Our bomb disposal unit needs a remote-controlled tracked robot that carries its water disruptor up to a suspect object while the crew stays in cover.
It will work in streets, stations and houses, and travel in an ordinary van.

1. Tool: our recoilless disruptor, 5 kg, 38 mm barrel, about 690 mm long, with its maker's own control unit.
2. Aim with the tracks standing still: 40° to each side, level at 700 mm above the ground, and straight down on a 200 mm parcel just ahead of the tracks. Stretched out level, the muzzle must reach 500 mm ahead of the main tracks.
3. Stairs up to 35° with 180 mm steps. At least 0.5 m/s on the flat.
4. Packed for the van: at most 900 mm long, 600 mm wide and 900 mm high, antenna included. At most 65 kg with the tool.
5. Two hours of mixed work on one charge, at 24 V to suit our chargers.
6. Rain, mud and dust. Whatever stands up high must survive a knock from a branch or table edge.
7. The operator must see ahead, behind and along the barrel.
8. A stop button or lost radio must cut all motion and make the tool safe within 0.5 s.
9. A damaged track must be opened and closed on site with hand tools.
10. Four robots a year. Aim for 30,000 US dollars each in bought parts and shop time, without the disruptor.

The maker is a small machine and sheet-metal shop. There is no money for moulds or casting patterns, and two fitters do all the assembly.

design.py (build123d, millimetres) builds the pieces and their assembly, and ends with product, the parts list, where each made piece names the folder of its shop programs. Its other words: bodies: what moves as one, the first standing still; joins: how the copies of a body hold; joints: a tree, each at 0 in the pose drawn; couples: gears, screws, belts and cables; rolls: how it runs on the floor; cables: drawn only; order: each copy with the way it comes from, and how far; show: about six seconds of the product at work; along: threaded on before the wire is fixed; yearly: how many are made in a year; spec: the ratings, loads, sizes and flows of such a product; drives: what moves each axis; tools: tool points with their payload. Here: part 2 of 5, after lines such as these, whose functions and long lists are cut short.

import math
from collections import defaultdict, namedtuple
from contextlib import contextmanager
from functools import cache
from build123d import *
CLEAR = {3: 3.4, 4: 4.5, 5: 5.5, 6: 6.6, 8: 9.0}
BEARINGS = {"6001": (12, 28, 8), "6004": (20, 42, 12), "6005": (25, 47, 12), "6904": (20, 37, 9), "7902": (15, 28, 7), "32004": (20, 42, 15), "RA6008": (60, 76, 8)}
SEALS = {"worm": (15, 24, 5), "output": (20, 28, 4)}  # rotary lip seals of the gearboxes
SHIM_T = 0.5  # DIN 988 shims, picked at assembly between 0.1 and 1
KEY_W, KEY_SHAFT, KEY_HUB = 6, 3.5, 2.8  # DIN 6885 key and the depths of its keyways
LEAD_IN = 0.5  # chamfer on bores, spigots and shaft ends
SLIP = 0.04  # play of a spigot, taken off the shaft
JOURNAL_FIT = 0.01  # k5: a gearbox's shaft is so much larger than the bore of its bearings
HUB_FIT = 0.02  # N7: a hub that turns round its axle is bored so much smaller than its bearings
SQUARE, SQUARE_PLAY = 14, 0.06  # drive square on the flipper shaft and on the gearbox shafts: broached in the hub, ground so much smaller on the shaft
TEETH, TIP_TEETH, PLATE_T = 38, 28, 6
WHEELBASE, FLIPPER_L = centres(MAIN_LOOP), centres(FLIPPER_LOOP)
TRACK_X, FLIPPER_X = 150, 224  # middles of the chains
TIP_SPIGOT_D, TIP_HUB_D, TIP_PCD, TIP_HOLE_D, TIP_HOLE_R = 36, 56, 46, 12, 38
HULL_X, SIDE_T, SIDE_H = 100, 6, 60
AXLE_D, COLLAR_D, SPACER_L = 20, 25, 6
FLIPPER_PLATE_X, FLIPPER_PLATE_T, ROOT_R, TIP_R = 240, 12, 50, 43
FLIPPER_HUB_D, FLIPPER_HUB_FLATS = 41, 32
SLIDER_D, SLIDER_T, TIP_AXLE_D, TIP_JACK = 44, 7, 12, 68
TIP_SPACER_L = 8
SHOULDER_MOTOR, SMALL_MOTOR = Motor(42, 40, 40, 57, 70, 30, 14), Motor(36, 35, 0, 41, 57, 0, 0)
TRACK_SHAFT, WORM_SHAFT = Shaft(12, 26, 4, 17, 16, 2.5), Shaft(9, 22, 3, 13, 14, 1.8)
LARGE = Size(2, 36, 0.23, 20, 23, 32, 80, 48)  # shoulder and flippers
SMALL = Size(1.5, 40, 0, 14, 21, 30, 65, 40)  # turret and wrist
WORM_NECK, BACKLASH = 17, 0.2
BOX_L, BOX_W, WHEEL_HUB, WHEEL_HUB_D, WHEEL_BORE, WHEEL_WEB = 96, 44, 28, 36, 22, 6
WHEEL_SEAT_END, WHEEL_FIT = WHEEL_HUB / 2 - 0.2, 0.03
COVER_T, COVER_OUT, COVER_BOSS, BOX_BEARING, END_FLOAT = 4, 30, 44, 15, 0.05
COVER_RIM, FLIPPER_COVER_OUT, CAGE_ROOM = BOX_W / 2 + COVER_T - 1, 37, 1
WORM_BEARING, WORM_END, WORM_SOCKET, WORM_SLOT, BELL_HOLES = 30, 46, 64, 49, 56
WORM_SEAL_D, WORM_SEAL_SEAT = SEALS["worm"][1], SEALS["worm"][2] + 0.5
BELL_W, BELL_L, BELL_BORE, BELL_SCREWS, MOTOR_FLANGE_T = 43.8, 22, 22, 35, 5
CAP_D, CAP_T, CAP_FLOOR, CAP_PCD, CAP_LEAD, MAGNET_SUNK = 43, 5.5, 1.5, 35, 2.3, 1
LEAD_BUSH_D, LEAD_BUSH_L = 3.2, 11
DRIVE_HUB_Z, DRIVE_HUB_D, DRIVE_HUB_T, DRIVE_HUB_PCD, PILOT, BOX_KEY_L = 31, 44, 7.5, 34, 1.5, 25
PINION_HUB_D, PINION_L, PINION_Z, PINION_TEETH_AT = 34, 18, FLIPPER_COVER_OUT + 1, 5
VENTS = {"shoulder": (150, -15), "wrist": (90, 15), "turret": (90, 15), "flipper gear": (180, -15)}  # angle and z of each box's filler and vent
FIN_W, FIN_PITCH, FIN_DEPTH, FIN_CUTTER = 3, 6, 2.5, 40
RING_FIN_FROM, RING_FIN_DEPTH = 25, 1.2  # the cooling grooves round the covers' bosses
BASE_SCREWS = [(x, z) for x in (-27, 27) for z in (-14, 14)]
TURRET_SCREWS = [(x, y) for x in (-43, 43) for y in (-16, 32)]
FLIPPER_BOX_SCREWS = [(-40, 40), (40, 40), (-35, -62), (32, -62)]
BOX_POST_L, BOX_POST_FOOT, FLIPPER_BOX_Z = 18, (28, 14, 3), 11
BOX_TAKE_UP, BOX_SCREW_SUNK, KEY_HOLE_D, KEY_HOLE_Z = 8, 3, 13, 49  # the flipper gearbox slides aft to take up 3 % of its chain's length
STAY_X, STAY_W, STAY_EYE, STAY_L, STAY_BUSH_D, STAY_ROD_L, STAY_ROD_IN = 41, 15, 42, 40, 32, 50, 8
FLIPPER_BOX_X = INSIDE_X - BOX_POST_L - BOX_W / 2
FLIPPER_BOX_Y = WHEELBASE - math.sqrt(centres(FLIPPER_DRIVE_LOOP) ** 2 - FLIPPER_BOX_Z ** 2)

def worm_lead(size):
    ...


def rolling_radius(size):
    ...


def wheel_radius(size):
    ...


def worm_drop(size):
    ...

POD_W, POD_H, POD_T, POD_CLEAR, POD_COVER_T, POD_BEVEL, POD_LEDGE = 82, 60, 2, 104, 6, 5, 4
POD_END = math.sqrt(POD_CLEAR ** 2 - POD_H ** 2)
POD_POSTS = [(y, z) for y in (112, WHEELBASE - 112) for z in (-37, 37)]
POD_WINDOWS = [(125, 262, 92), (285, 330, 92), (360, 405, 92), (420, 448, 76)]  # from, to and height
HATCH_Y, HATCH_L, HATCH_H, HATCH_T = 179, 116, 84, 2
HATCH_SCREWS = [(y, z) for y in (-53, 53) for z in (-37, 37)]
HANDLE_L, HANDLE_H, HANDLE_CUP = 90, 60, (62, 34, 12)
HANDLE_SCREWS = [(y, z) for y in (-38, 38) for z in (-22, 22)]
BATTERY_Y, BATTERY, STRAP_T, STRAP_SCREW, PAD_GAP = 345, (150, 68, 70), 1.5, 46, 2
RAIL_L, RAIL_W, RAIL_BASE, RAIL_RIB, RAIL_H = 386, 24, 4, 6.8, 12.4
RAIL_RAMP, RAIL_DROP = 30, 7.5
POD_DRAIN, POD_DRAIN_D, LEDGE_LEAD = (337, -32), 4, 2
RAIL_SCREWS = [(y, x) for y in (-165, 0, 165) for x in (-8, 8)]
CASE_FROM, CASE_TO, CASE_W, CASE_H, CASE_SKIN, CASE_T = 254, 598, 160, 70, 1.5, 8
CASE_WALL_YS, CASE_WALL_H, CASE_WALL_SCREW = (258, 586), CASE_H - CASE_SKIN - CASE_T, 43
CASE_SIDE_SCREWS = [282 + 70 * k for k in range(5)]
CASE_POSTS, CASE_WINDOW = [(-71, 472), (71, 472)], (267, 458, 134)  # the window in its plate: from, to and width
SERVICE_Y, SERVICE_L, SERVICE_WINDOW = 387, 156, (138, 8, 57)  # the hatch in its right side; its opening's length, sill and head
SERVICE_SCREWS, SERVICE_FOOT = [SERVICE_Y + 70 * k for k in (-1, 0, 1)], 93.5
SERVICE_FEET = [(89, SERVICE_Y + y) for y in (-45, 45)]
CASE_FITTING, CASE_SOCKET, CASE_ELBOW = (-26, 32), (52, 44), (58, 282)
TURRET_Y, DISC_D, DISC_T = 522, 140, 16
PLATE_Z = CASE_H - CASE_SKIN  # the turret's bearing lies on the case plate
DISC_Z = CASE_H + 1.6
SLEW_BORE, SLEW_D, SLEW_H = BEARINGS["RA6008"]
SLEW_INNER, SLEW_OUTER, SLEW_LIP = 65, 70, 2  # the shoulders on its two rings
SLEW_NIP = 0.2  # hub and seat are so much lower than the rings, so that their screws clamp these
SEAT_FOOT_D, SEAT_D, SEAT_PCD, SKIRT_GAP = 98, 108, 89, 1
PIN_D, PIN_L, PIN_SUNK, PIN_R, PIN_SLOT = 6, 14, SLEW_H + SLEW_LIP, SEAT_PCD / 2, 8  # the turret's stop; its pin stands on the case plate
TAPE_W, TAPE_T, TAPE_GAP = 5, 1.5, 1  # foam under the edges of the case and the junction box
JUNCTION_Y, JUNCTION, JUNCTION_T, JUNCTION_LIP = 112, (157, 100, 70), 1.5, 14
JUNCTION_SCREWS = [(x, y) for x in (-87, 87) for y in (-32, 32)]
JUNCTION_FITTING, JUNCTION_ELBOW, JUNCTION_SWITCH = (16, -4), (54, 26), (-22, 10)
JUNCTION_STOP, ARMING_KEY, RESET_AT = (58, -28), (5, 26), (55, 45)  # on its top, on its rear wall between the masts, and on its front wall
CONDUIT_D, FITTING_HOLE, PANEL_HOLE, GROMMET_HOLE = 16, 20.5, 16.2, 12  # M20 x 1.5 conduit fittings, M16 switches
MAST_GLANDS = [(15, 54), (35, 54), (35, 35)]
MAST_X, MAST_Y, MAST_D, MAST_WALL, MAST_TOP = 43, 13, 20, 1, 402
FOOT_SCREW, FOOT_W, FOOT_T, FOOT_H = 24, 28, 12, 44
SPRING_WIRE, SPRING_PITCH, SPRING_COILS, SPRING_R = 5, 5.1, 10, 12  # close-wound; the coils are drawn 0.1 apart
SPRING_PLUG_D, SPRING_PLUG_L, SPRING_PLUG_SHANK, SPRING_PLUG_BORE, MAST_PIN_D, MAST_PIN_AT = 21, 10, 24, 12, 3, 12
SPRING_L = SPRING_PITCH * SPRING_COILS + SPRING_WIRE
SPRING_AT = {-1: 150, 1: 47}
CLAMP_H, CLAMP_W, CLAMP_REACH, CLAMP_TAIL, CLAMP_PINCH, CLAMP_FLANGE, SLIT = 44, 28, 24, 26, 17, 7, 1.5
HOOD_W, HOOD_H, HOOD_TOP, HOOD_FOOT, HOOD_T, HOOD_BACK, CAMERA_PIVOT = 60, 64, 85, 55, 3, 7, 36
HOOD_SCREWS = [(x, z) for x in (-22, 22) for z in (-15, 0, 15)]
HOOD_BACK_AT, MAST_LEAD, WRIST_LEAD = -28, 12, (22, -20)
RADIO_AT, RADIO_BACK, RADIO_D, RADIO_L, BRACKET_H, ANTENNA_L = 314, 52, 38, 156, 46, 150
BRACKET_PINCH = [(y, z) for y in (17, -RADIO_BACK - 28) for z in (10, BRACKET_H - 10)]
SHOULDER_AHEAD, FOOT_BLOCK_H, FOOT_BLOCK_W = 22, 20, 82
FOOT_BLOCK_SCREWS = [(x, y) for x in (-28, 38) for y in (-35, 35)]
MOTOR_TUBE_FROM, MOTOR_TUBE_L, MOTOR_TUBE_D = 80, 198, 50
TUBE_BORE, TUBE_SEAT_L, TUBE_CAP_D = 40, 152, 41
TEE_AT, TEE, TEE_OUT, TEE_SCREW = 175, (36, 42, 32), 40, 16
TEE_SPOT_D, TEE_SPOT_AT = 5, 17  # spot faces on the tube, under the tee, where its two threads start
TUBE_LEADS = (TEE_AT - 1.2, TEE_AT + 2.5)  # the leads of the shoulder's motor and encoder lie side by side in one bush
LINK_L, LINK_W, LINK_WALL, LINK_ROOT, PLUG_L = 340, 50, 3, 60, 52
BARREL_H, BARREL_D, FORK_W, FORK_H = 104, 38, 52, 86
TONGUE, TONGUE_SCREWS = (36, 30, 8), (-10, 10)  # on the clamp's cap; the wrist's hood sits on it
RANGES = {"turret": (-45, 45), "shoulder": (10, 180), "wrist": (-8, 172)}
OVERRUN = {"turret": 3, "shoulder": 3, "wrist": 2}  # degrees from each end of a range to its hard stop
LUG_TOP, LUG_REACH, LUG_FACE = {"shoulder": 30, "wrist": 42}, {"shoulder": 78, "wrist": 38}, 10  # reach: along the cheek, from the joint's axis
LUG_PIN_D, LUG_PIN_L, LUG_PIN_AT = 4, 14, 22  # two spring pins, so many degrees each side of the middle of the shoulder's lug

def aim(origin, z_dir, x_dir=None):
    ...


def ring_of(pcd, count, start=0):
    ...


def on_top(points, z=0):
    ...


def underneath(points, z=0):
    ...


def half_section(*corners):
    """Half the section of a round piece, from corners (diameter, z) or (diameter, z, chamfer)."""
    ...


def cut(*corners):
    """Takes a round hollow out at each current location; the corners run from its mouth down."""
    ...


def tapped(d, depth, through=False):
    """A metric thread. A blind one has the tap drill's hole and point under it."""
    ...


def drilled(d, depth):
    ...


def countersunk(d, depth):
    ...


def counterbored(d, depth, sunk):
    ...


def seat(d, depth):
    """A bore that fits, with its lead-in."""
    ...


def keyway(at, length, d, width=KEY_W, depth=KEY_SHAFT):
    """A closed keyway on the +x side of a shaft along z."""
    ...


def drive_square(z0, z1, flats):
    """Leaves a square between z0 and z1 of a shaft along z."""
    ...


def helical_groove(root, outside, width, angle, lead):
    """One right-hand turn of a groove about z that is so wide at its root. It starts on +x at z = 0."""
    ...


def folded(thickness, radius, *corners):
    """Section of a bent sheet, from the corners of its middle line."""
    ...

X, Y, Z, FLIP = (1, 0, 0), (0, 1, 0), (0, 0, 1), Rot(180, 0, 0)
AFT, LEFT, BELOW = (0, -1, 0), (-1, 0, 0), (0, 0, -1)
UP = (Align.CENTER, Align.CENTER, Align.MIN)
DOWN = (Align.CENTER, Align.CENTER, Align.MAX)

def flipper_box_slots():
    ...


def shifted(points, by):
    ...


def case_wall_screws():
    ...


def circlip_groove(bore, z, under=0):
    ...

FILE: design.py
def make_flipper_hub():
    """Pressed into the flipper plate by its four flats; it sits on the cross shaft's square and bears on the front hub's bearing."""
    nose, end = FLIPPER_PLATE_X - SPACER_L, FLIPPER_PLATE_X + FLIPPER_PLATE_T - 0.3
    with BuildPart() as part:
        revolve(half_section((0, nose), (26, nose), (26, nose + 2.5), (FLIPPER_HUB_D, nose + 2.5), (FLIPPER_HUB_D, end, 1), (0, end)), Axis.Z)
        drive_square(FLIPPER_PLATE_X, end, FLIPPER_HUB_FLATS + 0.05)
        Box(SQUARE, SQUARE, end, align=UP, mode=Mode.SUBTRACT)
    return part.part


def make_tip_axle():
    """z = 0 is the underside of its head, which slides in the flipper plate."""
    shank = -(FLIPPER_PLATE_T - SLIDER_T + 2 * TIP_SPACER_L + 2 * BEARINGS["6001"][2] - 3)
    with BuildPart() as part:
        revolve(half_section((0, shank - 16), (10, shank - 16, 1), (10, shank - 2.5), (8, shank - 2.5), (8, shank), (TIP_AXLE_D, shank, LEAD_IN), (TIP_AXLE_D, 0), (SLIDER_D, 0), (SLIDER_D, SLIDER_T, 1), (0, SLIDER_T)), Axis.Z)
        with Locations(*on_top(ring_of(28, 4, 45), SLIDER_T)):
            drilled(5.5, SLIDER_T)  # for a pin spanner
        with Locations((0, 0, SLIDER_T)):
            cut((12, 0), (12, -0.6))
        with Locations(aim((-SLIDER_D / 2, 0, SLIDER_T / 2), (-1, 0, 0))):
            tapped(4, 19)
    return part.part


def make_tip_spacer():
    with BuildPart() as part:
        revolve(half_section((TIP_AXLE_D + 0.1, 0), (16, 0), (16, 5), (26, 5), (26, TIP_SPACER_L, LEAD_IN), (TIP_AXLE_D + 0.1, TIP_SPACER_L)), Axis.Z)
    return part.part


def make_tip_hub():
    """z = 0 lies between its two bearings."""
    _, bore, width = BEARINGS["6001"]
    face, spigot = -PLATE_T / 2, TIP_SPIGOT_D - SLIP
    with BuildPart() as part:
        revolve(half_section((23, -width - 2), (TIP_HUB_D, -width - 2, 1), (TIP_HUB_D, face), (spigot, face), (spigot, width + 4, LEAD_IN), (bore - HUB_FIT, width + 4, LEAD_IN),
                             *circlip_groove(bore, width, HUB_FIT), (bore - HUB_FIT, -width), (23, -width)), Axis.Z)
        with Locations(*on_top(ring_of(TIP_PCD, 4), face)):
            tapped(5, width + 2 + face, through=True)
    return part.part


# ---- Pods
def clear_of_sprockets(depth):
    with Locations((0, 0), (WHEELBASE, 0)):
        Cylinder(POD_CLEAR, depth, align=UP, mode=Mode.SUBTRACT)


def rail_holes():
    return shifted(RAIL_SCREWS, (WHEELBASE / 2, TRACK_X - HULL_X))


def make_pod_shell():
    h, middle = POD_H - POD_T / 2, POD_T / 2
    start = POD_END + 2
    with BuildPart() as part:
        extrude(Plane.YZ.offset(start) * folded(POD_T, POD_T, (h, POD_W), (h, middle), (-h, middle), (-h, POD_W)), amount=WHEELBASE - 2 * start, dir=(1, 0, 0))
        with BuildSketch():
            with Locations((0, 0), (WHEELBASE, 0)):
                Circle(POD_CLEAR)
            Rectangle(3 * WHEELBASE, 2 * POD_H - 16, mode=Mode.INTERSECT)
            for y0, y1, height in POD_WINDOWS:
                with Locations(((y0 + y1) / 2, 0)):
                    RectangleRounded(y1 - y0, height, 8)
        extrude(amount=POD_T, mode=Mode.SUBTRACT)
        with Locations(*[(y, math.copysign(KEY_HOLE_Z, z), POD_T) for y, z in flipper_box_slots() if y < FLIPPER_BOX_Y]):
            drilled(KEY_HOLE_D, POD_T)  # a key reaches the flipper gearbox's rear screws
        with Locations(*on_top([*POD_POSTS, (BATTERY_Y, -STRAP_SCREW), (BATTERY_Y, STRAP_SCREW)], POD_T)):
            drilled(CLEAR[4], POD_T)
        with Locations(*[aim((y, k * POD_H, x), (0, k, 0)) for y, x in rail_holes() for k in (-1, 1)]):
            drilled(CLEAR[3], POD_T)
    return part.part


POD_END_ARC = math.degrees(math.asin((POD_H - POD_T) / (POD_CLEAR + POD_T)))


def make_pod_end():
    """Rolled round the sprocket; its corners are notched for the shell's bends."""
    with BuildPart() as part:
        for foot, arc in ((POD_T, POD_END_ARC - 2), (2 * POD_T + 0.5, POD_END_ARC)):
            section = half_section((2 * POD_CLEAR, foot), (2 * (POD_CLEAR + POD_T), foot), (2 * (POD_CLEAR + POD_T), POD_W), (2 * POD_CLEAR, POD_W))
            revolve(section.rotate(Axis.Z, -arc), Axis.Z, 2 * arc)
    return part.part


def make_pod_cover():
    with BuildPart() as part:
        with Locations((WHEELBASE / 2, 0)):
            Box(WHEELBASE, 2 * POD_H, POD_COVER_T, align=UP)
        chamfer(part.edges().filter_by(Axis.X).group_by(Axis.Z)[-1], POD_BEVEL)
        clear_of_sprockets(POD_COVER_T)
        with BuildSketch():
            with Locations(*[(WHEELBASE / 2, k * (POD_H - POD_T - 0.3 - POD_LEDGE / 2)) for k in (-1, 1)]):
                SlotOverall(WHEELBASE - 2 * POD_CLEAR, POD_LEDGE)
        extrude(amount=-POD_LEDGE)  # two ledges prop the shell's flanges, which carry the robot on its rails
        with BuildSketch(Plane.YZ):
            edge, run = POD_H - POD_T - 0.3, LEDGE_LEAD * math.tan(math.radians(30))
            for k in (-1, 1):
                Polygon((k * edge, LEDGE_LEAD - POD_LEDGE), (k * edge, -POD_LEDGE), (k * (edge - run), -POD_LEDGE), align=None)
        extrude(amount=WHEELBASE, dir=X, mode=Mode.SUBTRACT)  # their lead-in
        with Locations((*POD_DRAIN, POD_COVER_T)):
            drilled(POD_DRAIN_D, POD_COVER_T)
        with BuildSketch(Plane.XY.offset(POD_COVER_T)):
            with Locations((HATCH_Y, 0)):
                RectangleRounded(HATCH_L + 0.8, HATCH_H + 0.8, 4.4)
        extrude(amount=-HATCH_T, mode=Mode.SUBTRACT)
        with BuildSketch():
            with Locations((HATCH_Y, 0)):
                RectangleRounded(HATCH_L - 20, HATCH_H - 12, 8)
        extrude(amount=POD_COVER_T, mode=Mode.SUBTRACT)
        with BuildSketch():
            with Locations((BATTERY_Y + 2, 0)):
                RectangleRounded(204, 2 * POD_H - 16, 8)
        extrude(amount=POD_COVER_T - 2, mode=Mode.SUBTRACT)
        with Locations(*on_top(POD_POSTS, POD_COVER_T)):
            countersunk(4, POD_COVER_T)
        with Locations(*on_top(shifted(HATCH_SCREWS, (HATCH_Y, 0)), POD_COVER_T - HATCH_T)):
            tapped(3, POD_COVER_T - HATCH_T, through=True)
    return part.part


def make_pod_hatch():
    with BuildPart() as part:
        with BuildSketch():
            RectangleRounded(HATCH_L, HATCH_H, 4)
            RectangleRounded(HANDLE_CUP[0] + 1, HANDLE_CUP[1] + 1, 1, mode=Mode.SUBTRACT)
            with Locations(*HATCH_SCREWS, *HANDLE_SCREWS):
                Circle(CLEAR[3] / 2, mode=Mode.SUBTRACT)
        extrude(amount=HATCH_T)
    return part.part


def make_pod_handle():
    length, height, depth = HANDLE_CUP
    with BuildPart() as part:
        with BuildSketch():
            RectangleRounded(HANDLE_L, HANDLE_H, 3)
        extrude(amount=5)
        chamfer(part.edges().group_by(Axis.Z)[-1], 2.5)
        with BuildSketch():
            RectangleRounded(length, height, 3)
        extrude(amount=-depth)
        with BuildSketch(Plane.XY.offset(5)):
            RectangleRounded(length - 3, height - 3, 2)
        extrude(amount=-depth - 3.5, mode=Mode.SUBTRACT)
        with Locations((0, 0, 1)):
            Box(length - 2, 7, 3)  # the grip
        with Locations(*underneath(HANDLE_SCREWS)):
            drilled(3, 4)
    return part.part


def make_chain_rail():
    with BuildPart() as part:
        with BuildSketch():
            RectangleRounded(RAIL_L, RAIL_W, 4)
        extrude(amount=RAIL_BASE)
        with BuildSketch():
            SlotOverall(RAIL_L - 4, RAIL_RIB)
        extrude(amount=RAIL_H)
        with BuildSketch(Plane.XZ):
            for k in (-1, 1):
                end = k * (RAIL_L - 4) / 2
                Polygon((end, RAIL_H - RAIL_DROP), (end, RAIL_H), (end - k * RAIL_RAMP, RAIL_H), align=None)
        extrude(amount=RAIL_RIB, both=True, mode=Mode.SUBTRACT)  # ramps lift the chain's rollers onto the rib
        with Locations(*on_top(RAIL_SCREWS, RAIL_BASE)):
            drilled(CLEAR[3], RAIL_BASE)
    return part.part


def make_battery_strap():
    """A cross: two legs with feet, and two tabs over the pack's ends. It presses on the pack through foam pads."""
    side, top, foot = BATTERY[1] / 2 + PAD_GAP + STRAP_T / 2, BATTERY[2] + PAD_GAP + STRAP_T / 2, STRAP_T / 2
    end, tab = STRAP_SCREW + 6, BATTERY[0] / 2 + PAD_GAP + STRAP_T / 2
    with BuildPart() as part:
        extrude(Plane.YZ * folded(STRAP_T, STRAP_T, (-end, foot), (-side, foot), (-side, top), (side, top), (side, foot), (end, foot)), amount=12, both=True)
        extrude(Plane.XZ * folded(STRAP_T, STRAP_T, (-tab, top - 16), (-tab, top), (tab, top), (tab, top - 16)), amount=8, both=True)
        with Locations((0, -STRAP_SCREW, STRAP_T), (0, STRAP_SCREW, STRAP_T)):
            drilled(CLEAR[4], STRAP_T)
    return part.part


# ---- Worm gearboxes
def cover_screws(size):
    return ring_of(size.radius + size.bore / 2, 4, 45)


def bell_screws():
    return [(x, y) for x in (-BELL_SCREWS / 2, BELL_SCREWS / 2) for y in (-BELL_SCREWS / 2, BELL_SCREWS / 2)]


def worm_end(size, way):
    """The housing's face at the motor (way = 1) or at the cap (-1), with z pointing out along the worm."""
    return aim((way * BOX_L / 2, -worm_drop(size), 0), (way, 0, 0), (0, 1, 0))


def housing_outline(size, round_top):
    base, half = -worm_drop(size) - BOX_W / 2, BOX_L / 2
    with BuildSketch() as sketch:
        if round_top:
            corner = base + BOX_W
            touch = math.atan2(corner, half) + math.acos(size.radius / math.hypot(half, corner))
            x, y = size.radius * math.cos(touch), size.radius * math.sin(touch)
            with BuildLine():
                Polyline((-x, y), (-half, corner), (-half, base), (half, base), (half, corner), (x, y))
                ThreePointArc((x, y), (0, size.radius), (-x, y))
            make_face()
        else:
            with Locations((0, base)):
                Rectangle(BOX_L, size.radius - base, align=(Align.CENTER, Align.MIN))
            fillet(sketch.vertices().group_by(Axis.Y)[-1], 7)
    return sketch.sketch


def vent(joint, size):
    angle, z = VENTS[joint]
    return Rot(0, 0, angle) * aim((size.radius, 0, z), X)


def housing_bores(joint, size):
    """Wheel chamber, worm bore and the threads for covers, bell, cap and vent."""
    with Locations(Pos(0, 0, BOX_W / 2), *underneath([(0, 0)], -BOX_W / 2)):
        seat(size.bore, BOX_W)
    with Locations(worm_end(size, 1), worm_end(size, -1)):
        seat(BEARINGS["7902"][1], BOX_L)
    with Locations(*on_top(cover_screws(size), BOX_W / 2), *underneath(cover_screws(size), -BOX_W / 2)):
        tapped(3, 7.5)
    with Locations(*[worm_end(size, 1) * p for p in on_top(bell_screws())]):
        tapped(3, 9.5)
    with Locations(*[worm_end(size, -1) * p for p in on_top(ring_of(CAP_PCD, 4, 45))]):
        tapped(3, 6.5)
    with Locations(vent(joint, size)):
        tapped(6, 10, through=True)


FIN_ARC = (15, 165)
FIN_ZS = [(k - 1.5) * FIN_PITCH for k in range(4)]


def barrel_fins(size):
    """Grooves round the wheel chamber, run out as a disc cutter leaves them."""
    path = Edge.make_circle(size.radius - FIN_DEPTH + FIN_CUTTER / 2, start_angle=FIN_ARC[0], end_angle=FIN_ARC[1])
    with BuildSketch() as groove:
        SlotArc(path, FIN_CUTTER)
    for z in FIN_ZS:
        extrude(Pos(0, 0, z) * groove.sketch, amount=FIN_W / 2, both=True, mode=Mode.SUBTRACT)


def side_fins(size, length, shift, ys):
    """Straight grooves in both sides of the worm's barrel."""
    with BuildSketch() as grooves:
        with Locations(*[(shift, y - worm_drop(size)) for y in ys]):
            SlotOverall(length, FIN_W)
    for z in (BOX_W / 2 - FIN_DEPTH, -BOX_W / 2):
        extrude(Pos(0, 0, z) * grooves.sketch, amount=FIN_DEPTH, mode=Mode.SUBTRACT)

def make_shoulder_housing():
    base = -worm_drop(LARGE) - BOX_W / 2
    with BuildPart() as part:
        extrude(housing_outline(LARGE, True), amount=BOX_W / 2, both=True)
        barrel_fins(LARGE)
        side_fins(LARGE, BOX_L - 22, -5, [-5 - k * FIN_PITCH for k in range(3)])
        housing_bores("shoulder", LARGE)
        with Locations(*[aim((x, base, z), (0, -1, 0)) for x, z in BASE_SCREWS]):
            tapped(5, 9.5)
        with Locations(*[FLIP * p for p in on_top(lug_pins(), BOX_W / 2)]):
            drilled(LUG_PIN_D, LUG_PIN_L - LUG_TOP["shoulder"] + BOX_W / 2 + 0.5)
    return part.part


def round_barrel(size):
    """The worm's barrel is round up to the square end that takes the motor's bell."""
    with BuildSketch(Plane.YZ.offset(-BOX_L / 2)) as corners:
        with Locations((-worm_drop(size), 0)):
            Rectangle(BOX_W, 2 * BOX_W, align=(Align.MAX, Align.CENTER))
            Circle(BOX_W / 2, mode=Mode.SUBTRACT)
    extrude(corners.sketch, amount=BOX_L - 18, dir=X, mode=Mode.SUBTRACT)


def make_wrist_housing():
    with BuildPart() as part:
        extrude(housing_outline(SMALL, True), amount=BOX_W / 2, both=True)
        round_barrel(SMALL)
        barrel_fins(SMALL)
        housing_bores("wrist", SMALL)
    return part.part


def make_turret_housing():
    with BuildPart() as part:
        extrude(housing_outline(SMALL, False), amount=BOX_W / 2, both=True)
        with BuildSketch(Plane.XY.offset(-BOX_W / 2)):
            Rectangle(BOX_L, BOX_L / 2, align=(Align.CENTER, Align.MIN))
            Circle(SMALL.radius, mode=Mode.SUBTRACT)  # the wheel's chamber is round under the flange
            with Locations(*[(k * (SMALL.radius + 10), SMALL.radius) for k in (-1, 1)]):
                RectangleRounded(20, 2 * SMALL.radius + 30, 7.5)
        extrude(amount=BOX_W - 14, mode=Mode.SUBTRACT)
        round_barrel(SMALL)
        housing_bores("turret", SMALL)
        with Locations(*on_top(TURRET_SCREWS, BOX_W / 2)):
            tapped(4, 10)
    return part.part


STAY_SEAT = aim((-BOX_L / 2, -FLIPPER_BOX_Z, FLIPPER_BOX_X - STAY_X), LEFT)  # on the flipper housing, level with the cross shaft


def make_flipper_housing():
    with BuildPart() as part:
        extrude(housing_outline(LARGE, True), amount=BOX_W / 2, both=True)
        extrude(Pos(0, 0, -BOX_W / 2) * housing_outline(LARGE, False), amount=14)  # ears for the upper screws
        housing_bores("flipper gear", LARGE)
        with Locations(*underneath(FLIPPER_BOX_SCREWS, -BOX_W / 2)):
            tapped(5, 10.5)
        with Locations(STAY_SEAT):
            tapped(8, 12, through=True)
    return part.part


def make_chain_stay():
    """Rides on the cross shaft beside the flippers' chain. A nut on its rod pushes the gearbox away, which tensions the chain and takes its pull off the hull's side."""
    with BuildPart() as part:
        with BuildSketch() as outline:
            Circle(STAY_EYE / 2)
            Rectangle(STAY_L, STAY_W, align=(Align.MIN, Align.CENTER))
            fillet([v for v in outline.vertices() if 0 < v.X < STAY_EYE / 2], 8)
        extrude(amount=STAY_W / 2, both=True)
        with Locations((0, 0, STAY_W / 2)):
            seat(STAY_BUSH_D, STAY_W)
        with Locations(aim((STAY_L, 0, 0), X)):
            drilled(8.1, 20.5)
    return part.part


def make_cover(size, stop=None):
    """With stop, the name of a joint, it has a lug whose two horns the joint's cheek meets just beyond the ends of its range."""
    (_, bore, width), (_, seal, seal_width) = BEARINGS["6904"], SEALS["output"]
    face, seat_end, spigot = BOX_W / 2, BOX_BEARING + width + SHIM_T + END_FLOAT, size.bore - SLIP
    rim, boss = ((2 * size.radius, COVER_RIM), (COVER_BOSS, COVER_OUT)) if stop else ((2 * size.radius, COVER_RIM, LEAD_IN), (COVER_BOSS, COVER_OUT, 1))
    with BuildPart() as part:
        revolve(half_section((bore, BOX_BEARING, LEAD_IN), (COVER_BOSS, BOX_BEARING), (COVER_BOSS, face - 2.5), (spigot, face - 2.5, LEAD_IN), (spigot, face), (2 * size.radius, face),
                             rim, (COVER_BOSS, COVER_RIM), boss, (22, COVER_OUT), (22, seat_end + seal_width), (seal, seat_end + seal_width), (seal, seat_end, LEAD_IN), (bore, seat_end)), Axis.Z)
        if stop:
            lug = Rot(0, 0, lug_angle(stop)) * lug_outline(stop, size.radius)
            with BuildSketch(Plane.XY.offset(face)) as flange:
                add(Rot(0, 0, lug_angle(stop)) * Circle(size.radius, mode=Mode.PRIVATE))
                add(lug)
                fillet([v for v in flange.vertices() if abs(math.hypot(v.X, v.Y) - size.radius) < 0.01], 3)
                Circle(COVER_BOSS / 2, mode=Mode.SUBTRACT)
            extrude(amount=COVER_RIM - face)
            with BuildSketch(Plane.XY.offset(COVER_RIM)):
                add(lug)
                with Locations(*[Pos(x, y) * Rot(0, 0, lug_angle(stop)) * Pos(-6, 0) for x, y in cover_screws(size)]):
                    SlotCenterToCenter(12, 7, mode=Mode.SUBTRACT)  # room for the screws' heads
            extrude(amount=LUG_TOP[stop] - COVER_RIM)
        else:
            with BuildSketch(Plane.XY.offset(COVER_RIM)):
                for radius in reversed(range(RING_FIN_FROM, size.bore // 2, FIN_PITCH)):
                    Circle(radius + FIN_W / 2)
                    Circle(radius - FIN_W / 2, mode=Mode.SUBTRACT)
            extrude(amount=-RING_FIN_DEPTH, mode=Mode.SUBTRACT)
        with Locations(*on_top(cover_screws(size), COVER_RIM)):
            drilled(CLEAR[3], COVER_T)
        if stop == "shoulder":
            with Locations(*on_top(lug_pins(), LUG_TOP[stop])):
                drilled(LUG_PIN_D, LUG_PIN_L)
    return part.part


def swing(joint):
    """Half the angle between a joint's two hard stops."""
    return (RANGES[joint][1] - RANGES[joint][0]) / 2 + OVERRUN[joint]


def lug_angle(joint):
    """The lug stands opposite the middle of the cheek's swing. The shoulder's right cover lies upside down; the wrist's cheek stands across its barrel."""
    middle = sum(RANGES[joint]) / 2
    return 180 - middle if joint == "shoulder" else middle + 270


def lug_outline(joint, radius):
    """Only the tips of its horns touch the cheek. On this long lever the drive's peak puts 2.5 kN (shoulder) or 2.1 kN on the nearer bearing, which bears 3.7."""
    cheek, reach, lean = (LINK_W if joint == "shoulder" else FORK_W) / 2, LUG_REACH[joint], 90 - swing(joint)
    horn = [Vector(p).rotate(Axis.Z, lean) for p in ((cheek + 1, reach - LUG_FACE - 8), (cheek, reach - LUG_FACE), (cheek, reach), (cheek + 10, reach))] + [Vector(radius + 1, radius / 2)]
    with BuildSketch() as sketch:
        Polygon((cheek + 3, 0), *[(p.X, -p.Y) for p in horn], *[(p.X, p.Y) for p in horn[::-1]], align=None)
        Circle(round(horn[3].length) - 2, mode=Mode.INTERSECT)
    return sketch.sketch


def lug_pins():
    """They pass the torque on the shoulder's stop to the housing."""
    return [ring_of(LARGE.radius + LARGE.bore / 2, 1, lug_angle("shoulder") + k * LUG_PIN_AT)[0] for k in (-1, 1)]


def make_flipper_cover():
    """Holds a taper roller bearing, which takes 6.5 kN from chain and worm when the torque limiter slips, and bears 27."""
    (_, bore, width), (_, seal, seal_width) = BEARINGS["32004"], SEALS["output"]
    face, stop, spigot = BOX_W / 2, BOX_BEARING + width + SHIM_T + END_FLOAT, LARGE.bore - SLIP
    cage, step = stop + CAGE_ROOM, FLIPPER_COVER_OUT - 3.5
    with BuildPart() as part:
        revolve(half_section((bore, BOX_BEARING, LEAD_IN), (52, BOX_BEARING), (52, face - 2.5), (spigot, face - 2.5, LEAD_IN), (spigot, face), (2 * LARGE.radius, face), (2 * LARGE.radius, COVER_RIM, LEAD_IN),
                             (52, COVER_RIM), (52, step, 1), (40, step), (40, FLIPPER_COVER_OUT, 1), (22, FLIPPER_COVER_OUT), (22, cage + seal_width), (seal, cage + seal_width), (seal, cage, LEAD_IN),
                             (36, cage), (36, stop), (bore, stop)), Axis.Z)
        with Locations(*on_top(cover_screws(LARGE), COVER_RIM)):
            drilled(CLEAR[3], COVER_T)
    return part.part


def make_large_cover():
    return make_cover(LARGE)


def make_small_cover():
    return make_cover(SMALL)


def make_shoulder_stop_cover():
    return make_cover(LARGE, "shoulder")


def make_wrist_stop_cover():
    return make_cover(SMALL, "wrist")


def gap_flank(size, radius, z):
    """The angle from the middle of a wheel's tooth gap to its flank, as the worm's thread sweeps it out at a radius and a height."""
    r, tip, lead = rolling_radius(size), size.worm_d / 2 + 1.25 * size.module, worm_lead(size)
    reach = math.acos(min((worm_drop(size) - math.sqrt(tip ** 2 - z ** 2)) / radius, 1))
    angles = []
    for a in (reach * k / 50 for k in range(-50, 51)):
        toward = worm_drop(size) - radius * math.cos(a)
        half = lead / 4 + BACKLASH / 2 - (math.hypot(toward, z) - size.worm_d / 2) * math.tan(math.radians(20))
        angles.append(a + (half + lead * math.atan2(z, toward) / 2 / math.pi - radius * math.sin(a)) / r)
    return max(angles)


def make_worm_wheel(size):
    """Bought, hobbed to the worm: its rim is throated, so that the flanks touch along lines. Right hand; a tooth stands on +x at z = 0."""
    drop, step, outside = worm_drop(size), 2 * math.pi / size.teeth, wheel_radius(size) + 1.4 * size.module
    sections = []
    for z in (k * size.face / 4 for k in range(-2, 3)):
        root = drop - math.sqrt((size.worm_d / 2 + 1.25 * size.module) ** 2 - z ** 2)
        radii = [root + f * (outside - root) for f in (0.04, 0.5, 1)]
        ahead, behind = [[(radius, k * gap_flank(size, radius, k * z)) for radius in radii] for k in (1, -1)]
        edges = []
        for n in range(size.teeth):
            down, rise, beyond = [[Vector(radius, 0, z).rotate(Axis.Z, math.degrees((n + k) * step + a)) for radius, a in flank] for flank, k in ((behind[::-1], 0.5), (ahead, 0.5), (behind[::-1], 1.5))]
            edges += [Edge.make_three_point_arc(*down), Edge.make_line(down[-1], rise[0]), Edge.make_three_point_arc(*rise), Edge.make_line(rise[-1], beyond[0])]
        sections.append(Wire(edges))
    with BuildPart() as part:
        add(Solid.make_loft(sections))
        Torus(drop, size.worm_d / 2 - size.module, mode=Mode.SUBTRACT)
        with BuildSketch(Plane.XY.offset(WHEEL_WEB / 2), Plane.XY.offset(-WHEEL_WEB / 2 - size.face)):
            Circle(round(rolling_radius(size)) - 4 * size.module)
        extrude(amount=size.face, mode=Mode.SUBTRACT)
        Cylinder(WHEEL_HUB_D / 2, WHEEL_HUB)
        with Locations(Pos(0, 0, WHEEL_HUB / 2), *underneath([(0, 0)], -WHEEL_HUB / 2)):
            seat(WHEEL_BORE, WHEEL_HUB)
        Box(WHEEL_BORE / 2 + KEY_HUB, KEY_W, WHEEL_HUB, align=(Align.MIN, Align.CENTER, Align.CENTER), mode=Mode.SUBTRACT)
    return part.part


def make_large_worm_wheel():
    return make_worm_wheel(LARGE)


def make_small_worm_wheel():
    return make_worm_wheel(SMALL)


def worm_thread(size):
    """Tip and root diameters, the groove's width at the root, and its turns on each side of the middle."""
    lead = worm_lead(size)
    return size.worm_d + 2 * size.module, size.worm_d - 2.5 * size.module, lead / 2 - 2.5 * size.module * math.tan(math.radians(20)), math.ceil(size.worm_l / 2 / lead)


def make_worm(size=SMALL, to_grind=0):
    """Single start, right hand, along z; a groove lies on +x at z = 0. The thread is hardened, and lapped in with its wheel."""
    journal, socket = BEARINGS["7902"][0] + to_grind, WORM_SHAFT.d
    (tip, root, groove, turns), lead, end = worm_thread(size), worm_lead(size), size.worm_l / 2
    turn = helical_groove(root, tip, groove, 20, lead)
    with BuildPart() as part:
        revolve(half_section((0, -WORM_END), (journal, -WORM_END, LEAD_IN), (journal, -WORM_BEARING), (WORM_NECK, -WORM_BEARING), (WORM_NECK, -end), (tip, -end, 2), (tip, end, 2),
                             (WORM_NECK, end), (WORM_NECK, WORM_BEARING), (journal, WORM_BEARING), (journal, WORM_SOCKET, LEAD_IN), (0, WORM_SOCKET)), Axis.Z, clean=False)
        for k in range(-turns, turns):
            add(Pos(0, 0, k * lead) * turn, mode=Mode.SUBTRACT, clean=False)
        with Locations((0, 0, WORM_SOCKET)):
            cut((socket + 0.8, 0), (socket, -0.4), (socket, -17), (socket - 0.2, -17), (socket - 0.2, -19), (0, -20.6))  # socket for the motor's shaft
        keyway(WORM_SOCKET, 2 * (WORM_SOCKET - WORM_SLOT), journal, WORM_SHAFT.key, journal / 2)  # and an open slot for its key
        with Locations(*underneath([(0, 0)], -WORM_END)):
            drilled(6.1, MAGNET_SUNK)  # the encoder's magnet stands clear of the steel
    return part.part


def make_large_worm():
    return make_worm(LARGE)


def make_gear_shaft(hubs, to_grind, screw=0, cover=COVER_OUT, hardened=False):
    """hubs: the length of the hub on its upper end and, if it has one, on its lower. to_grind: stock across journals and squares. screw: the thread in those ends.
    The wheel is pressed against its collar; the shims in the two covers then set the wheel's throat on the worm. On a hardened shaft the wheel's seat is ground too."""
    square, journal, wheel = cover + DRIVE_HUB_Z - COVER_OUT, AXLE_D + JOURNAL_FIT + to_grind, WHEEL_HUB / 2
    ends, tight = [square + length - 0.2 for length in hubs] + [cover], WHEEL_BORE + WHEEL_FIT + to_grind * hardened
    with BuildPart() as part:
        revolve(half_section((0, -ends[1]), (journal, -ends[1], LEAD_IN), (journal, -BOX_BEARING), (COLLAR_D, -BOX_BEARING), (COLLAR_D, -wheel), (tight, -wheel),
                             (tight, WHEEL_SEAT_END, LEAD_IN), (journal, WHEEL_SEAT_END), (journal, ends[0], LEAD_IN), (0, ends[0])), Axis.Z)
        keyway(0, BOX_KEY_L, WHEEL_BORE)
        for k, end, _ in zip((1, -1), ends, hubs):
            drive_square(k * square, k * end, SQUARE - SQUARE_PLAY + to_grind)
            if screw:
                with Locations(aim((0, 0, k * end), (0, 0, k))):
                    tapped(screw, 2 * screw + 1)
    return part.part


def make_output_shaft(to_grind=0):
    return make_gear_shaft((DRIVE_HUB_T, DRIVE_HUB_T), to_grind, 6)


def make_turret_shaft(to_grind=0):
    return make_gear_shaft((DRIVE_HUB_T,), to_grind)


def make_pinion_shaft(to_grind=0):
    return make_gear_shaft((PINION_L,), to_grind, 8, FLIPPER_COVER_OUT, hardened=True)


def make_drive_hub():
    with BuildPart() as part:
        revolve(half_section((0, 0), (DRIVE_HUB_D - SLIP, 0), (DRIVE_HUB_D - SLIP, DRIVE_HUB_T, LEAD_IN), (0, DRIVE_HUB_T)), Axis.Z)
        Box(SQUARE, SQUARE, DRIVE_HUB_T, align=UP, mode=Mode.SUBTRACT)
        with Locations(*on_top(ring_of(DRIVE_HUB_PCD, 4), DRIVE_HUB_T)):
            tapped(5, DRIVE_HUB_T, through=True)
    return part.part


SPIGOT_L = BOX_L / 2 - WORM_BEARING - BEARINGS["7902"][2]


def bell_sides():
    return [Rot(0, 0, a) * aim((BELL_W / 2, 0, BELL_HOLES - BOX_L / 2), (1, 0, 0)) for a in range(0, 360, 90)]


def make_motor_bell():
    with BuildPart() as part:
        with BuildSketch():
            RectangleRounded(BELL_W, BELL_W, 3)
        extrude(amount=BELL_L)
        Cylinder((BEARINGS["7902"][1] - SLIP) / 2, SPIGOT_L, align=DOWN)
        with Locations((0, 0, BELL_L)):
            seat(BELL_BORE, BELL_L + SPIGOT_L)
        with Locations(*underneath([(0, 0)], -SPIGOT_L)):
            seat(WORM_SEAL_D, WORM_SEAL_SEAT)
        with Locations(*on_top(bell_screws(), BELL_L)):
            drilled(CLEAR[3], BELL_L)
        with Locations(*bell_sides()):
            tapped(5, 12, through=True)  # for the link's screws; elsewhere plugs close them
    return part.part


def make_worm_cap():
    spigot, nose = BEARINGS["7902"][1] - SLIP, SHIM_T - SPIGOT_L
    with BuildPart() as part:
        revolve(half_section((WORM_SEAL_D, nose, 0.3), (spigot, nose, 0.3), (spigot, 0), (CAP_D, 0), (CAP_D, CAP_T, 1.2), (0, CAP_T),
                             (0, CAP_T - CAP_FLOOR), (BELL_BORE, CAP_T - CAP_FLOOR), (BELL_BORE, nose + WORM_SEAL_SEAT), (WORM_SEAL_D, nose + WORM_SEAL_SEAT)), Axis.Z)
        with Locations(*on_top(ring_of(CAP_PCD, 4, 45), CAP_T)):
            drilled(CLEAR[3], CAP_T)
        with Locations(aim((0, CAP_D / 2, CAP_LEAD), (0, 1, 0))):
            drilled(LEAD_BUSH_D, 12)  # the encoder's lead
    return part.part


# ---- Deck case, junction box and masts. z counts from the deck
def make_case_plate():
    with BuildPart() as part:
        with Locations((0, (CASE_FROM + CASE_TO) / 2)):
            Box(CASE_W - 2 * CASE_SKIN, CASE_TO - CASE_FROM, CASE_T, align=UP)
        chamfer(part.edges().filter_by(Axis.Y).group_by(Axis.Z)[-1], 1.2)
        with BuildSketch():
            start, end, width = CASE_WINDOW
            with Locations((0, (start + end) / 2)):
                RectangleRounded(width, end - start, 10)
            with Locations((-61, TURRET_Y), (61, TURRET_Y)):
                RectangleRounded(16, 80, 6)
            with Locations(CASE_ELBOW):
                Circle(15)
            with Locations((0, TURRET_Y)):
                Circle(SLEW_OUTER / 2)
        extrude(amount=CASE_T, mode=Mode.SUBTRACT)
        with Locations(*underneath([(0, TURRET_Y)])):
            drilled(2 * SMALL.radius + 0.2, 5)  # centres the gearbox by its cover
        with Locations(*on_top(shifted(ring_of(SEAT_PCD, 6), (0, TURRET_Y)), CASE_T)):
            tapped(4, CASE_T, through=True)
        with Locations(*on_top([*case_wall_screws(), *CASE_POSTS, *[(y, TURRET_Y - x) for x, y in TURRET_SCREWS]], CASE_T)):
            countersunk(4, CASE_T)
        with Locations(*[aim((s * (CASE_W / 2 - CASE_SKIN), y, CASE_T / 2 - 1), (s, 0, 0)) for s in (-1, 1) for y in case_side_screws(s)]):
            tapped(3, 7)
    return part.part


def case_side_screws(s):
    return CASE_SIDE_SCREWS if s < 0 else SERVICE_SCREWS + [y for y in CASE_SIDE_SCREWS if y > SERVICE_SCREWS[-1]]


def make_case_wall(rear):
    """Lies flat: y is up, and z points to the rear."""
    with BuildPart() as part:
        Box(CASE_W - 2 * CASE_SKIN - 0.1, CASE_WALL_H, CASE_T, align=(Align.CENTER, Align.MIN, Align.CENTER))
        if not rear:
            with BuildSketch(Plane.XY.offset(CASE_T / 2)):
                with Locations((0, CASE_WALL_H / 2)):
                    RectangleRounded(CASE_W - 14, CASE_WALL_H - 26, 8)
            extrude(amount=2 - CASE_T, mode=Mode.SUBTRACT)
        with Locations(*[aim((s * CASE_WALL_SCREW, y, 0), (0, k, 0)) for s in (-1, 1) for y, k in ((0, -1), (CASE_WALL_H, 1))]):
            tapped(4, 9.5)
        if rear:
            with Locations((*CASE_FITTING, CASE_T / 2)):
                tapped(20, CASE_T, through=True)
            with Locations((*CASE_SOCKET, CASE_T / 2)):
                tapped(16, CASE_T, through=True)
    return part.part


def make_case_rear_wall():
    return make_case_wall(True)


def make_case_front_wall():
    return make_case_wall(False)


def make_case_post():
    with BuildPart() as part:
        revolve(half_section((0, 0), (12, 0, LEAD_IN), (12, CASE_WALL_H, LEAD_IN), (0, CASE_WALL_H)), Axis.Z)
        with Locations(Pos(0, 0, CASE_WALL_H), *underneath([(0, 0)])):
            tapped(4, 10.5)
    return part.part


def make_case_cover():
    x, z = (CASE_W - CASE_SKIN) / 2, CASE_H - CASE_SKIN / 2
    with BuildPart() as part:
        extrude(Plane.XZ.offset(-CASE_TO) * folded(CASE_SKIN, CASE_SKIN, (-x, TAPE_GAP), (-x, z), (x, z), (x, TAPE_GAP)), amount=CASE_TO - CASE_FROM, dir=(0, -1, 0))
        with Locations((0, TURRET_Y, CASE_H)):
            drilled(SEAT_FOOT_D + 1, CASE_SKIN)
        with Locations((*CASE_ELBOW, CASE_H)):
            drilled(FITTING_HOLE, CASE_SKIN)
        with Locations(*case_cover_screws(False), *case_cover_screws(True)):
            drilled(CLEAR[3], CASE_SKIN)
        extrude(Plane.YZ.offset(CASE_W / 2) * service_window(0), amount=-CASE_SKIN, mode=Mode.SUBTRACT)
    return part.part


def service_window(margin):
    length, sill, head = SERVICE_WINDOW
    with BuildSketch() as sketch:
        with Locations((SERVICE_Y, (sill + head) / 2)):
            RectangleRounded(length + 2 * margin, head - sill + 2 * margin, 6 + margin)
    return sketch.sketch


def make_case_hatch():
    """Five screws open it, with the arm in place, onto the sockets of tool, cameras and radio."""
    x, top = CASE_W / 2 + TAPE_GAP + CASE_SKIN / 2, CASE_H - CASE_SKIN
    with BuildPart() as part:
        extrude(Plane.XZ.offset(-SERVICE_Y) * folded(CASE_SKIN, CASE_SKIN, (x, top), (x, CASE_SKIN / 2), (SERVICE_FOOT, CASE_SKIN / 2)), amount=SERVICE_L / 2, both=True)
        with Locations(*hatch_screws(), *on_top(SERVICE_FEET, CASE_SKIN)):
            drilled(CLEAR[3], CASE_SKIN)
    return part.part


def make_hatch_gasket():
    """As thick as it is before it is squeezed."""
    with BuildPart() as part:
        extrude(service_window(4), amount=-TAPE_T)
        extrude(service_window(0), amount=-TAPE_T, mode=Mode.SUBTRACT)
    return part.part


def case_cover_screws(hatch):
    """Those that also hold the hatch, or the others."""
    return [aim((s * CASE_W / 2, y, CASE_WALL_H + CASE_T / 2 - 1), (s, 0, 0)) for s in (-1, 1) for y in case_side_screws(s) if hatch == (s > 0 and y in SERVICE_SCREWS)]


def hatch_screws():
    return [place * Pos(0, 0, TAPE_GAP + CASE_SKIN) for place in case_cover_screws(True)]


SEAT_Z = PLATE_Z + SLEW_H + SLEW_LIP  # the top of the bearing's seat


def make_bearing_seat():
    """Its lip clamps the outer ring of the turret's bearing on the case plate; its brim squeezes a gasket on the case's cover."""
    foot, brim, lip = PLATE_Z + SLEW_NIP, CASE_H + TAPE_GAP, PLATE_Z + SLEW_H
    with BuildPart() as part:
        revolve(half_section((SLEW_D, foot, LEAD_IN), (SEAT_FOOT_D, foot, LEAD_IN), (SEAT_FOOT_D, brim), (SEAT_D, brim), (SEAT_D, SEAT_Z, LEAD_IN), (SLEW_OUTER, SEAT_Z), (SLEW_OUTER, lip), (SLEW_D, lip)), Axis.Z)
        with Locations(*on_top(ring_of(SEAT_PCD, 6), SEAT_Z)):
            countersunk(4, SEAT_Z - PLATE_Z)
        with Locations((0, -PIN_R, SEAT_Z)):
            drilled(PIN_D, SEAT_Z - PLATE_Z)
    return part.part


def make_junction_box():
    """A top with two sides that have feet; its end walls are welded in."""
    (width, length, height), t = JUNCTION, JUNCTION_T
    x, z, foot = (width - t) / 2, height - t / 2, width / 2 + JUNCTION_LIP
    with BuildPart() as part:
        extrude(Plane.XZ * folded(t, t, (-foot, t / 2), (-x, t / 2), (-x, z), (x, z), (x, t / 2), (foot, t / 2)), amount=length / 2, both=True)
        with Locations((*JUNCTION_FITTING, height), (*JUNCTION_ELBOW, height)):
            drilled(FITTING_HOLE, t)
        with Locations((*JUNCTION_STOP, height)):
            drilled(PANEL_HOLE, t)
        with Locations((*JUNCTION_SWITCH, height)):
            drilled(12.2, t)
        with Locations(*on_top(JUNCTION_SCREWS, t)):
            drilled(CLEAR[3], t)
    return part.part


def make_junction_wall(rear):
    """Lies flat: y is up, and z = 0 is its outer face."""
    t = JUNCTION_T
    with BuildPart() as part:
        with BuildSketch() as outline:
            with Locations((0, TAPE_GAP)):
                Rectangle(JUNCTION[0] - 2 * t, JUNCTION[2] - t - TAPE_GAP, align=(Align.CENTER, Align.MIN))
            fillet(outline.vertices().group_by(Axis.Y)[-1], t)
        extrude(amount=-t)
        if rear:
            with Locations(*MAST_GLANDS):
                drilled(GROMMET_HOLE, t)
        with Locations(ARMING_KEY if rear else RESET_AT):
            drilled(PANEL_HOLE, t)
    return part.part


def make_junction_rear_wall():
    return make_junction_wall(True)


def make_junction_front_wall():
    return make_junction_wall(False)


def make_mast_foot():
    with BuildPart() as part:
        with BuildSketch():
            SlotCenterToCenter(2 * FOOT_SCREW - 4, FOOT_W + 0.5, rotation=90)
        extrude(amount=FOOT_T)
        Cylinder(FOOT_W / 2, FOOT_H, align=UP)
        with Locations((0, 0, FOOT_H)):
            seat(MAST_D + 0.1, FOOT_H - FOOT_T)
        with Locations((0, 0, FOOT_T)):
            drilled(10, FOOT_T)
        with Locations((0, -FOOT_SCREW, FOOT_T), (0, FOOT_SCREW, FOOT_T)):
            tapped(5, FOOT_T, through=True)
        with Locations(aim((FOOT_W / 2, 0, FOOT_H - 14), (1, 0, 0))):
            tapped(4, 6, through=True)
    return part.part


def make_mast_tube(length, pin):
    with BuildPart() as part:
        with BuildSketch():
            Circle(MAST_D / 2)
            Circle(MAST_D / 2 - MAST_WALL, mode=Mode.SUBTRACT)
        extrude(amount=length)
        with Locations(aim((0, MAST_D / 2, pin), Y)):
            drilled(MAST_PIN_D, MAST_D)
    return part.part


def make_stub(s):
    length = SPRING_AT[s] - FOOT_T
    return make_mast_tube(length, length - MAST_PIN_AT)


def make_left_mast_stub():
    return make_stub(-1)


def make_right_mast_stub():
    return make_stub(1)


def make_left_mast():
    return make_mast_tube(MAST_TOP - SPRING_AT[-1] - SPRING_L, MAST_PIN_AT)


def make_right_mast():
    return make_mast_tube(MAST_TOP - SPRING_AT[1] - SPRING_L, MAST_PIN_AT)


COIL_ROOT, COIL_GROOVE = 2 * SPRING_R - SPRING_WIRE, SPRING_WIRE * math.tan(math.radians(30)) + 0.1  # a groove that takes the spring's wire


def make_spring_plug():
    """Pinned in a mast's tube, whose end lies on z = 0. The spring's end coil screws onto it."""
    shank = MAST_D - 2 * MAST_WALL - 0.1
    turn = helical_groove(COIL_ROOT, SPRING_PLUG_D, COIL_GROOVE, 30, SPRING_PITCH)
    with BuildPart() as part:
        revolve(half_section((SPRING_PLUG_BORE, -SPRING_PLUG_SHANK), (shank, -SPRING_PLUG_SHANK, LEAD_IN), (shank, 0), (SPRING_PLUG_D, 0), (SPRING_PLUG_D, SPRING_PLUG_L, LEAD_IN), (SPRING_PLUG_BORE, SPRING_PLUG_L)), Axis.Z, clean=False)
        for k in range(-1, 2):
            add(Pos(0, 0, SPRING_WIRE / 2 + k * SPRING_PITCH) * turn, mode=Mode.SUBTRACT, clean=False)
        with Locations(aim((0, MAST_D / 2, -MAST_PIN_AT), Y)):
            drilled(MAST_PIN_D, MAST_D)
    return part.part


def make_mast_spring():
    """Its end coils are screwed onto the two plugs and locked with epoxy. An initial tension of 250 N keeps the coils shut and the mast upright up to 3 N m;
    when the mast is knocked harder, the seven between the plugs bend at 10 N m a radian."""
    with BuildPart() as part:
        with BuildLine():
            coil = Helix(SPRING_PITCH, SPRING_PITCH * SPRING_COILS, SPRING_R, center=(0, 0, SPRING_WIRE / 2))
        with BuildSketch(Plane(coil @ 0, z_dir=coil % 0)):
            Circle(SPRING_WIRE / 2)
        sweep(is_frenet=True)
    return part.part


def pinch_screw(y, z, half_width):
    """A screw across a slit on x = 0: its head is sunk at -x, its thread lies at +x."""
    with Locations(aim((-half_width, y, z), (-1, 0, 0))):
        counterbored(4, half_width, half_width - 10)
    with Locations(aim((half_width, y, z), (1, 0, 0))):
        tapped(4, half_width, through=True)


def make_camera_clamp():
    with BuildPart() as part:
        with BuildSketch() as outline:
            with Locations((0, CLAMP_REACH)):
                Rectangle(HOOD_W, CLAMP_FLANGE, align=(Align.CENTER, Align.MAX))
                Rectangle(CLAMP_W, CLAMP_REACH + CLAMP_TAIL, align=(Align.CENTER, Align.MAX))
            fillet([v for v in outline.vertices() if abs(v.X) < CLAMP_W and v.Y < CLAMP_REACH], 4.5)
            Circle(MAST_D / 2, mode=Mode.SUBTRACT)
            Rectangle(SLIT, CLAMP_TAIL, align=(Align.CENTER, Align.MAX), mode=Mode.SUBTRACT)
        extrude(amount=CLAMP_H / 2, both=True)
        for z in (-12, 12):
            pinch_screw(-CLAMP_PINCH, z, CLAMP_W / 2)
        with Locations(*[aim((x, CLAMP_REACH, z), (0, 1, 0)) for x, z in HOOD_SCREWS]):
            drilled(3.2, CLAMP_FLANGE)
    return part.part


def make_hood(lead):
    """Its back lies on y = 0, and it looks along +y."""
    with BuildPart() as part:
        with BuildSketch(Plane.YZ):
            Polygon((0, -HOOD_H / 2), (HOOD_FOOT, -HOOD_H / 2), (HOOD_TOP, HOOD_H / 2 - 4), (HOOD_TOP, HOOD_H / 2), (0, HOOD_H / 2), align=None)
        extrude(amount=HOOD_W / 2, both=True)
        fillet(part.edges().filter_by(Axis.Y), 3)
        with Locations((0, HOOD_BACK, (HOOD_BACK - HOOD_T) / 2)):
            Box(HOOD_W - 2 * HOOD_T, HOOD_TOP, HOOD_H - HOOD_T - HOOD_BACK, align=(Align.CENTER, Align.MIN, Align.CENTER), mode=Mode.SUBTRACT)
        with Locations(aim((HOOD_W / 2, CAMERA_PIVOT, 0), (1, 0, 0))):
            drilled(CLEAR[3], HOOD_W)
        with Locations(lead):
            drilled(6, HOOD_BACK)  # the camera's lead
    return part.part


def make_camera_hood():
    with BuildPart() as part:
        add(make_hood(aim((0, MAST_LEAD, -HOOD_H / 2), BELOW)))
        with Locations(*[aim((x, 0, z), AFT) for x, z in HOOD_SCREWS]):
            drilled(2.3, HOOD_BACK)
    return part.part

def make_wrist_hood():
    """Its floor has a slot for the cap's tongue. Two screws in its right side free it, and with it the clamp's screws"""
    length, width, height = TONGUE
    with BuildPart() as part:
        add(make_hood(aim((WRIST_LEAD[0], 0, WRIST_LEAD[1]), AFT)))
        with BuildSketch(Plane.XY.offset(-HOOD_H / 2)):
            with Locations((width / 2, -HOOD_BACK_AT - length / 2 - 0.2)):
                RectangleRounded(width + 0.5, HOOD_TOP, 3, align=(Align.MAX, Align.MIN))
        extrude(amount=HOOD_BACK, mode=Mode.SUBTRACT)
        with Locations(*[aim((HOOD_W / 2, y - HOOD_BACK_AT, (height - HOOD_H) / 2), X) for y in TONGUE_SCREWS]):
            drilled(3.2, HOOD_W / 2)
    return part.part


def make_radio_jaw(s):
    """One of two halves that grip mast and radio."""
    radius, ear = RADIO_D / 2 + 6, 14
    with BuildPart() as part:
        with BuildSketch() as outline:
            with Locations((0, -RADIO_BACK)):
                Circle(radius)
            with Locations((0, 24)):
                Rectangle(2 * ear, RADIO_BACK + 58, align=(Align.CENTER, Align.MAX))
            fillet([v for v in outline.vertices() if abs(abs(v.X) - ear) < 0.01 and abs(v.Y + RADIO_BACK) < radius], 4.5)
            Circle(MAST_D / 2, mode=Mode.SUBTRACT)
            with Locations((0, -RADIO_BACK)):
                Circle(RADIO_D / 2, mode=Mode.SUBTRACT)
            with Locations((s * (SLIT / 2 + radius), 0)):
                Rectangle(2 * radius, 4 * RADIO_BACK, mode=Mode.INTERSECT)
        extrude(amount=BRACKET_H)
        for y, z in BRACKET_PINCH:
            pinch_screw(y, z, ear + 2)
    return part.part


def make_left_radio_jaw():
    return make_radio_jaw(-1)


def make_right_radio_jaw():
    return make_radio_jaw(1)


# ---- Arm
def foot_block_holes():
    return [(y, SHOULDER_AHEAD - x) for x, y in FOOT_BLOCK_SCREWS]


HUB_TOP = PLATE_Z + SLEW_H + PILOT  # of the turret's hub


def make_turret_hub():
    """Carries the inner ring of the turret's bearing. It slides on the gearbox's square, which passes only torque."""
    foot, web, ring = PLATE_Z - 2.8, CASE_WALL_H - BOX_W / 2 + DRIVE_HUB_Z, PLATE_Z + SLEW_H - SLEW_NIP
    with BuildPart() as part:
        revolve(half_section((0, web), (52, web), (52, foot), (SLEW_INNER, foot, LEAD_IN), (SLEW_INNER, PLATE_Z), (SLEW_BORE, PLATE_Z), (SLEW_BORE, ring, LEAD_IN),
                             (DRIVE_HUB_D - SLIP, ring), (DRIVE_HUB_D - SLIP, HUB_TOP - 0.2, LEAD_IN), (0, HUB_TOP - 0.2)), Axis.Z)
        Box(SQUARE, SQUARE, HUB_TOP, align=UP, mode=Mode.SUBTRACT)
        with Locations(*on_top(ring_of(DRIVE_HUB_PCD, 4), HUB_TOP)):
            tapped(5, HUB_TOP - web, through=True)
    return part.part


def make_turret_disc():
    """Its boss clamps the bearing's inner ring on the hub; its skirt hangs over the bearing's seat and sheds the rain."""
    pilot, boss, roof, skirt = HUB_TOP - DISC_Z, PLATE_Z + SLEW_H - DISC_Z, SEAT_Z + SKIRT_GAP - DISC_Z, SEAT_D + 2 * SKIRT_GAP
    sweep = swing("turret") - math.degrees((PIN_SLOT - PIN_D) / 2 / PIN_R)
    with BuildPart() as part:
        revolve(half_section((0, pilot), (DRIVE_HUB_D, pilot), (DRIVE_HUB_D, boss, LEAD_IN), (SLEW_INNER, boss), (SLEW_INNER, roof), (skirt, roof), (skirt, 0, LEAD_IN), (DISC_D, 0, 1), (DISC_D, DISC_T, 1), (0, DISC_T)), Axis.Z)
        with BuildSketch():
            SlotArc(Edge.make_circle(PIN_R, start_angle=270 - sweep, end_angle=270 + sweep), PIN_SLOT)
        extrude(amount=roof + PIN_L - PIN_SUNK, mode=Mode.SUBTRACT)  # the stop pin runs in it
        with BuildSketch():
            SlotArc(Edge.make_circle((skirt + DISC_D) / 4, start_angle=140, end_angle=400), 9)
        extrude(amount=DISC_T - 4, mode=Mode.SUBTRACT)  # lightens the skirt
        with Locations(*on_top(ring_of(DRIVE_HUB_PCD, 4), DISC_T)):
            countersunk(5, DISC_T)
        for x, y in foot_block_holes():
            with Locations((x, y, DISC_T)):
                tapped(5, 10, through=math.hypot(x, y) < skirt / 2)
    return part.part


def make_shoulder_foot():
    """Lies along x, under the shoulder's housing."""
    with BuildPart() as part:
        with BuildSketch() as flange:
            with Locations((6, 0)):
                RectangleRounded(BOX_L - 12, FOOT_BLOCK_W, 8)
            Rectangle(BOX_L, BOX_W)
            fillet([v for v in flange.vertices() if abs(v.Y) == BOX_W / 2 and -BOX_L / 2 < v.X < 0], 4.5)
        extrude(amount=5)
        Box(BOX_L, BOX_W, FOOT_BLOCK_H, align=UP)
        with Locations(*[(0, k * BOX_W / 2, FOOT_BLOCK_H - 4 - n * FIN_PITCH) for k in (-1, 1) for n in range(2)]):
            Box(BOX_L, 2 * FIN_DEPTH, FIN_W, mode=Mode.SUBTRACT)
        with BuildSketch():
            RectangleRounded(38, 28, 7)
        extrude(amount=FOOT_BLOCK_H, mode=Mode.SUBTRACT)
        with Locations(*underneath(BASE_SCREWS)):
            counterbored(5, FOOT_BLOCK_H, 8)
        with Locations(*on_top(FOOT_BLOCK_SCREWS, 5)):
            drilled(CLEAR[5], 5)
    return part.part


def tube_grubs():
    return [Rot(0, 0, a) * aim((MOTOR_TUBE_D / 2, 0, 14), (1, 0, 0)) for a in (0, 180, 270)]


def tee_screws(height):
    return [aim((x, height, TEE_AT), (0, 1, 0)) for x in (-TEE_SCREW, TEE_SCREW)]


def make_motor_tube():
    """Slides over the shoulder's gearhead; +y faces the conduit tee."""
    fit = SHOULDER_MOTOR.d + 0.05
    with BuildPart() as part:
        revolve(half_section((fit, 0, LEAD_IN), (MOTOR_TUBE_D, 0, LEAD_IN), (MOTOR_TUBE_D, MOTOR_TUBE_L, LEAD_IN), (TUBE_CAP_D, MOTOR_TUBE_L, LEAD_IN),
                             (TUBE_CAP_D, MOTOR_TUBE_L - 9), (TUBE_BORE, MOTOR_TUBE_L - 10), (TUBE_BORE, TUBE_SEAT_L), (fit, TUBE_SEAT_L - 1)), Axis.Z)
        with Locations(*tube_grubs()):
            tapped(4, 6, through=True)
        with Locations(aim((0, MOTOR_TUBE_D / 2, TEE_AT), (0, 1, 0))):
            drilled(10, 9)
        with Locations(aim((0, -MOTOR_TUBE_D / 2, TUBE_LEADS[1]), AFT)):
            drilled(LEAD_BUSH_D, 9)
        with Locations(*tee_screws(MOTOR_TUBE_D / 2)):
            drilled(TEE_SPOT_D, MOTOR_TUBE_D / 2 - TEE_SPOT_AT)
            tapped(3, 16, through=True)
    return part.part


def make_tube_cap():
    with BuildPart() as part:
        revolve(half_section((0, 2), (36, 2), (36, -8), (TUBE_CAP_D + 0.09, -8, LEAD_IN), (TUBE_CAP_D + 0.09, 0), (MOTOR_TUBE_D, 0), (MOTOR_TUBE_D, 6, 3), (0, 6)), Axis.Z)
    return part.part
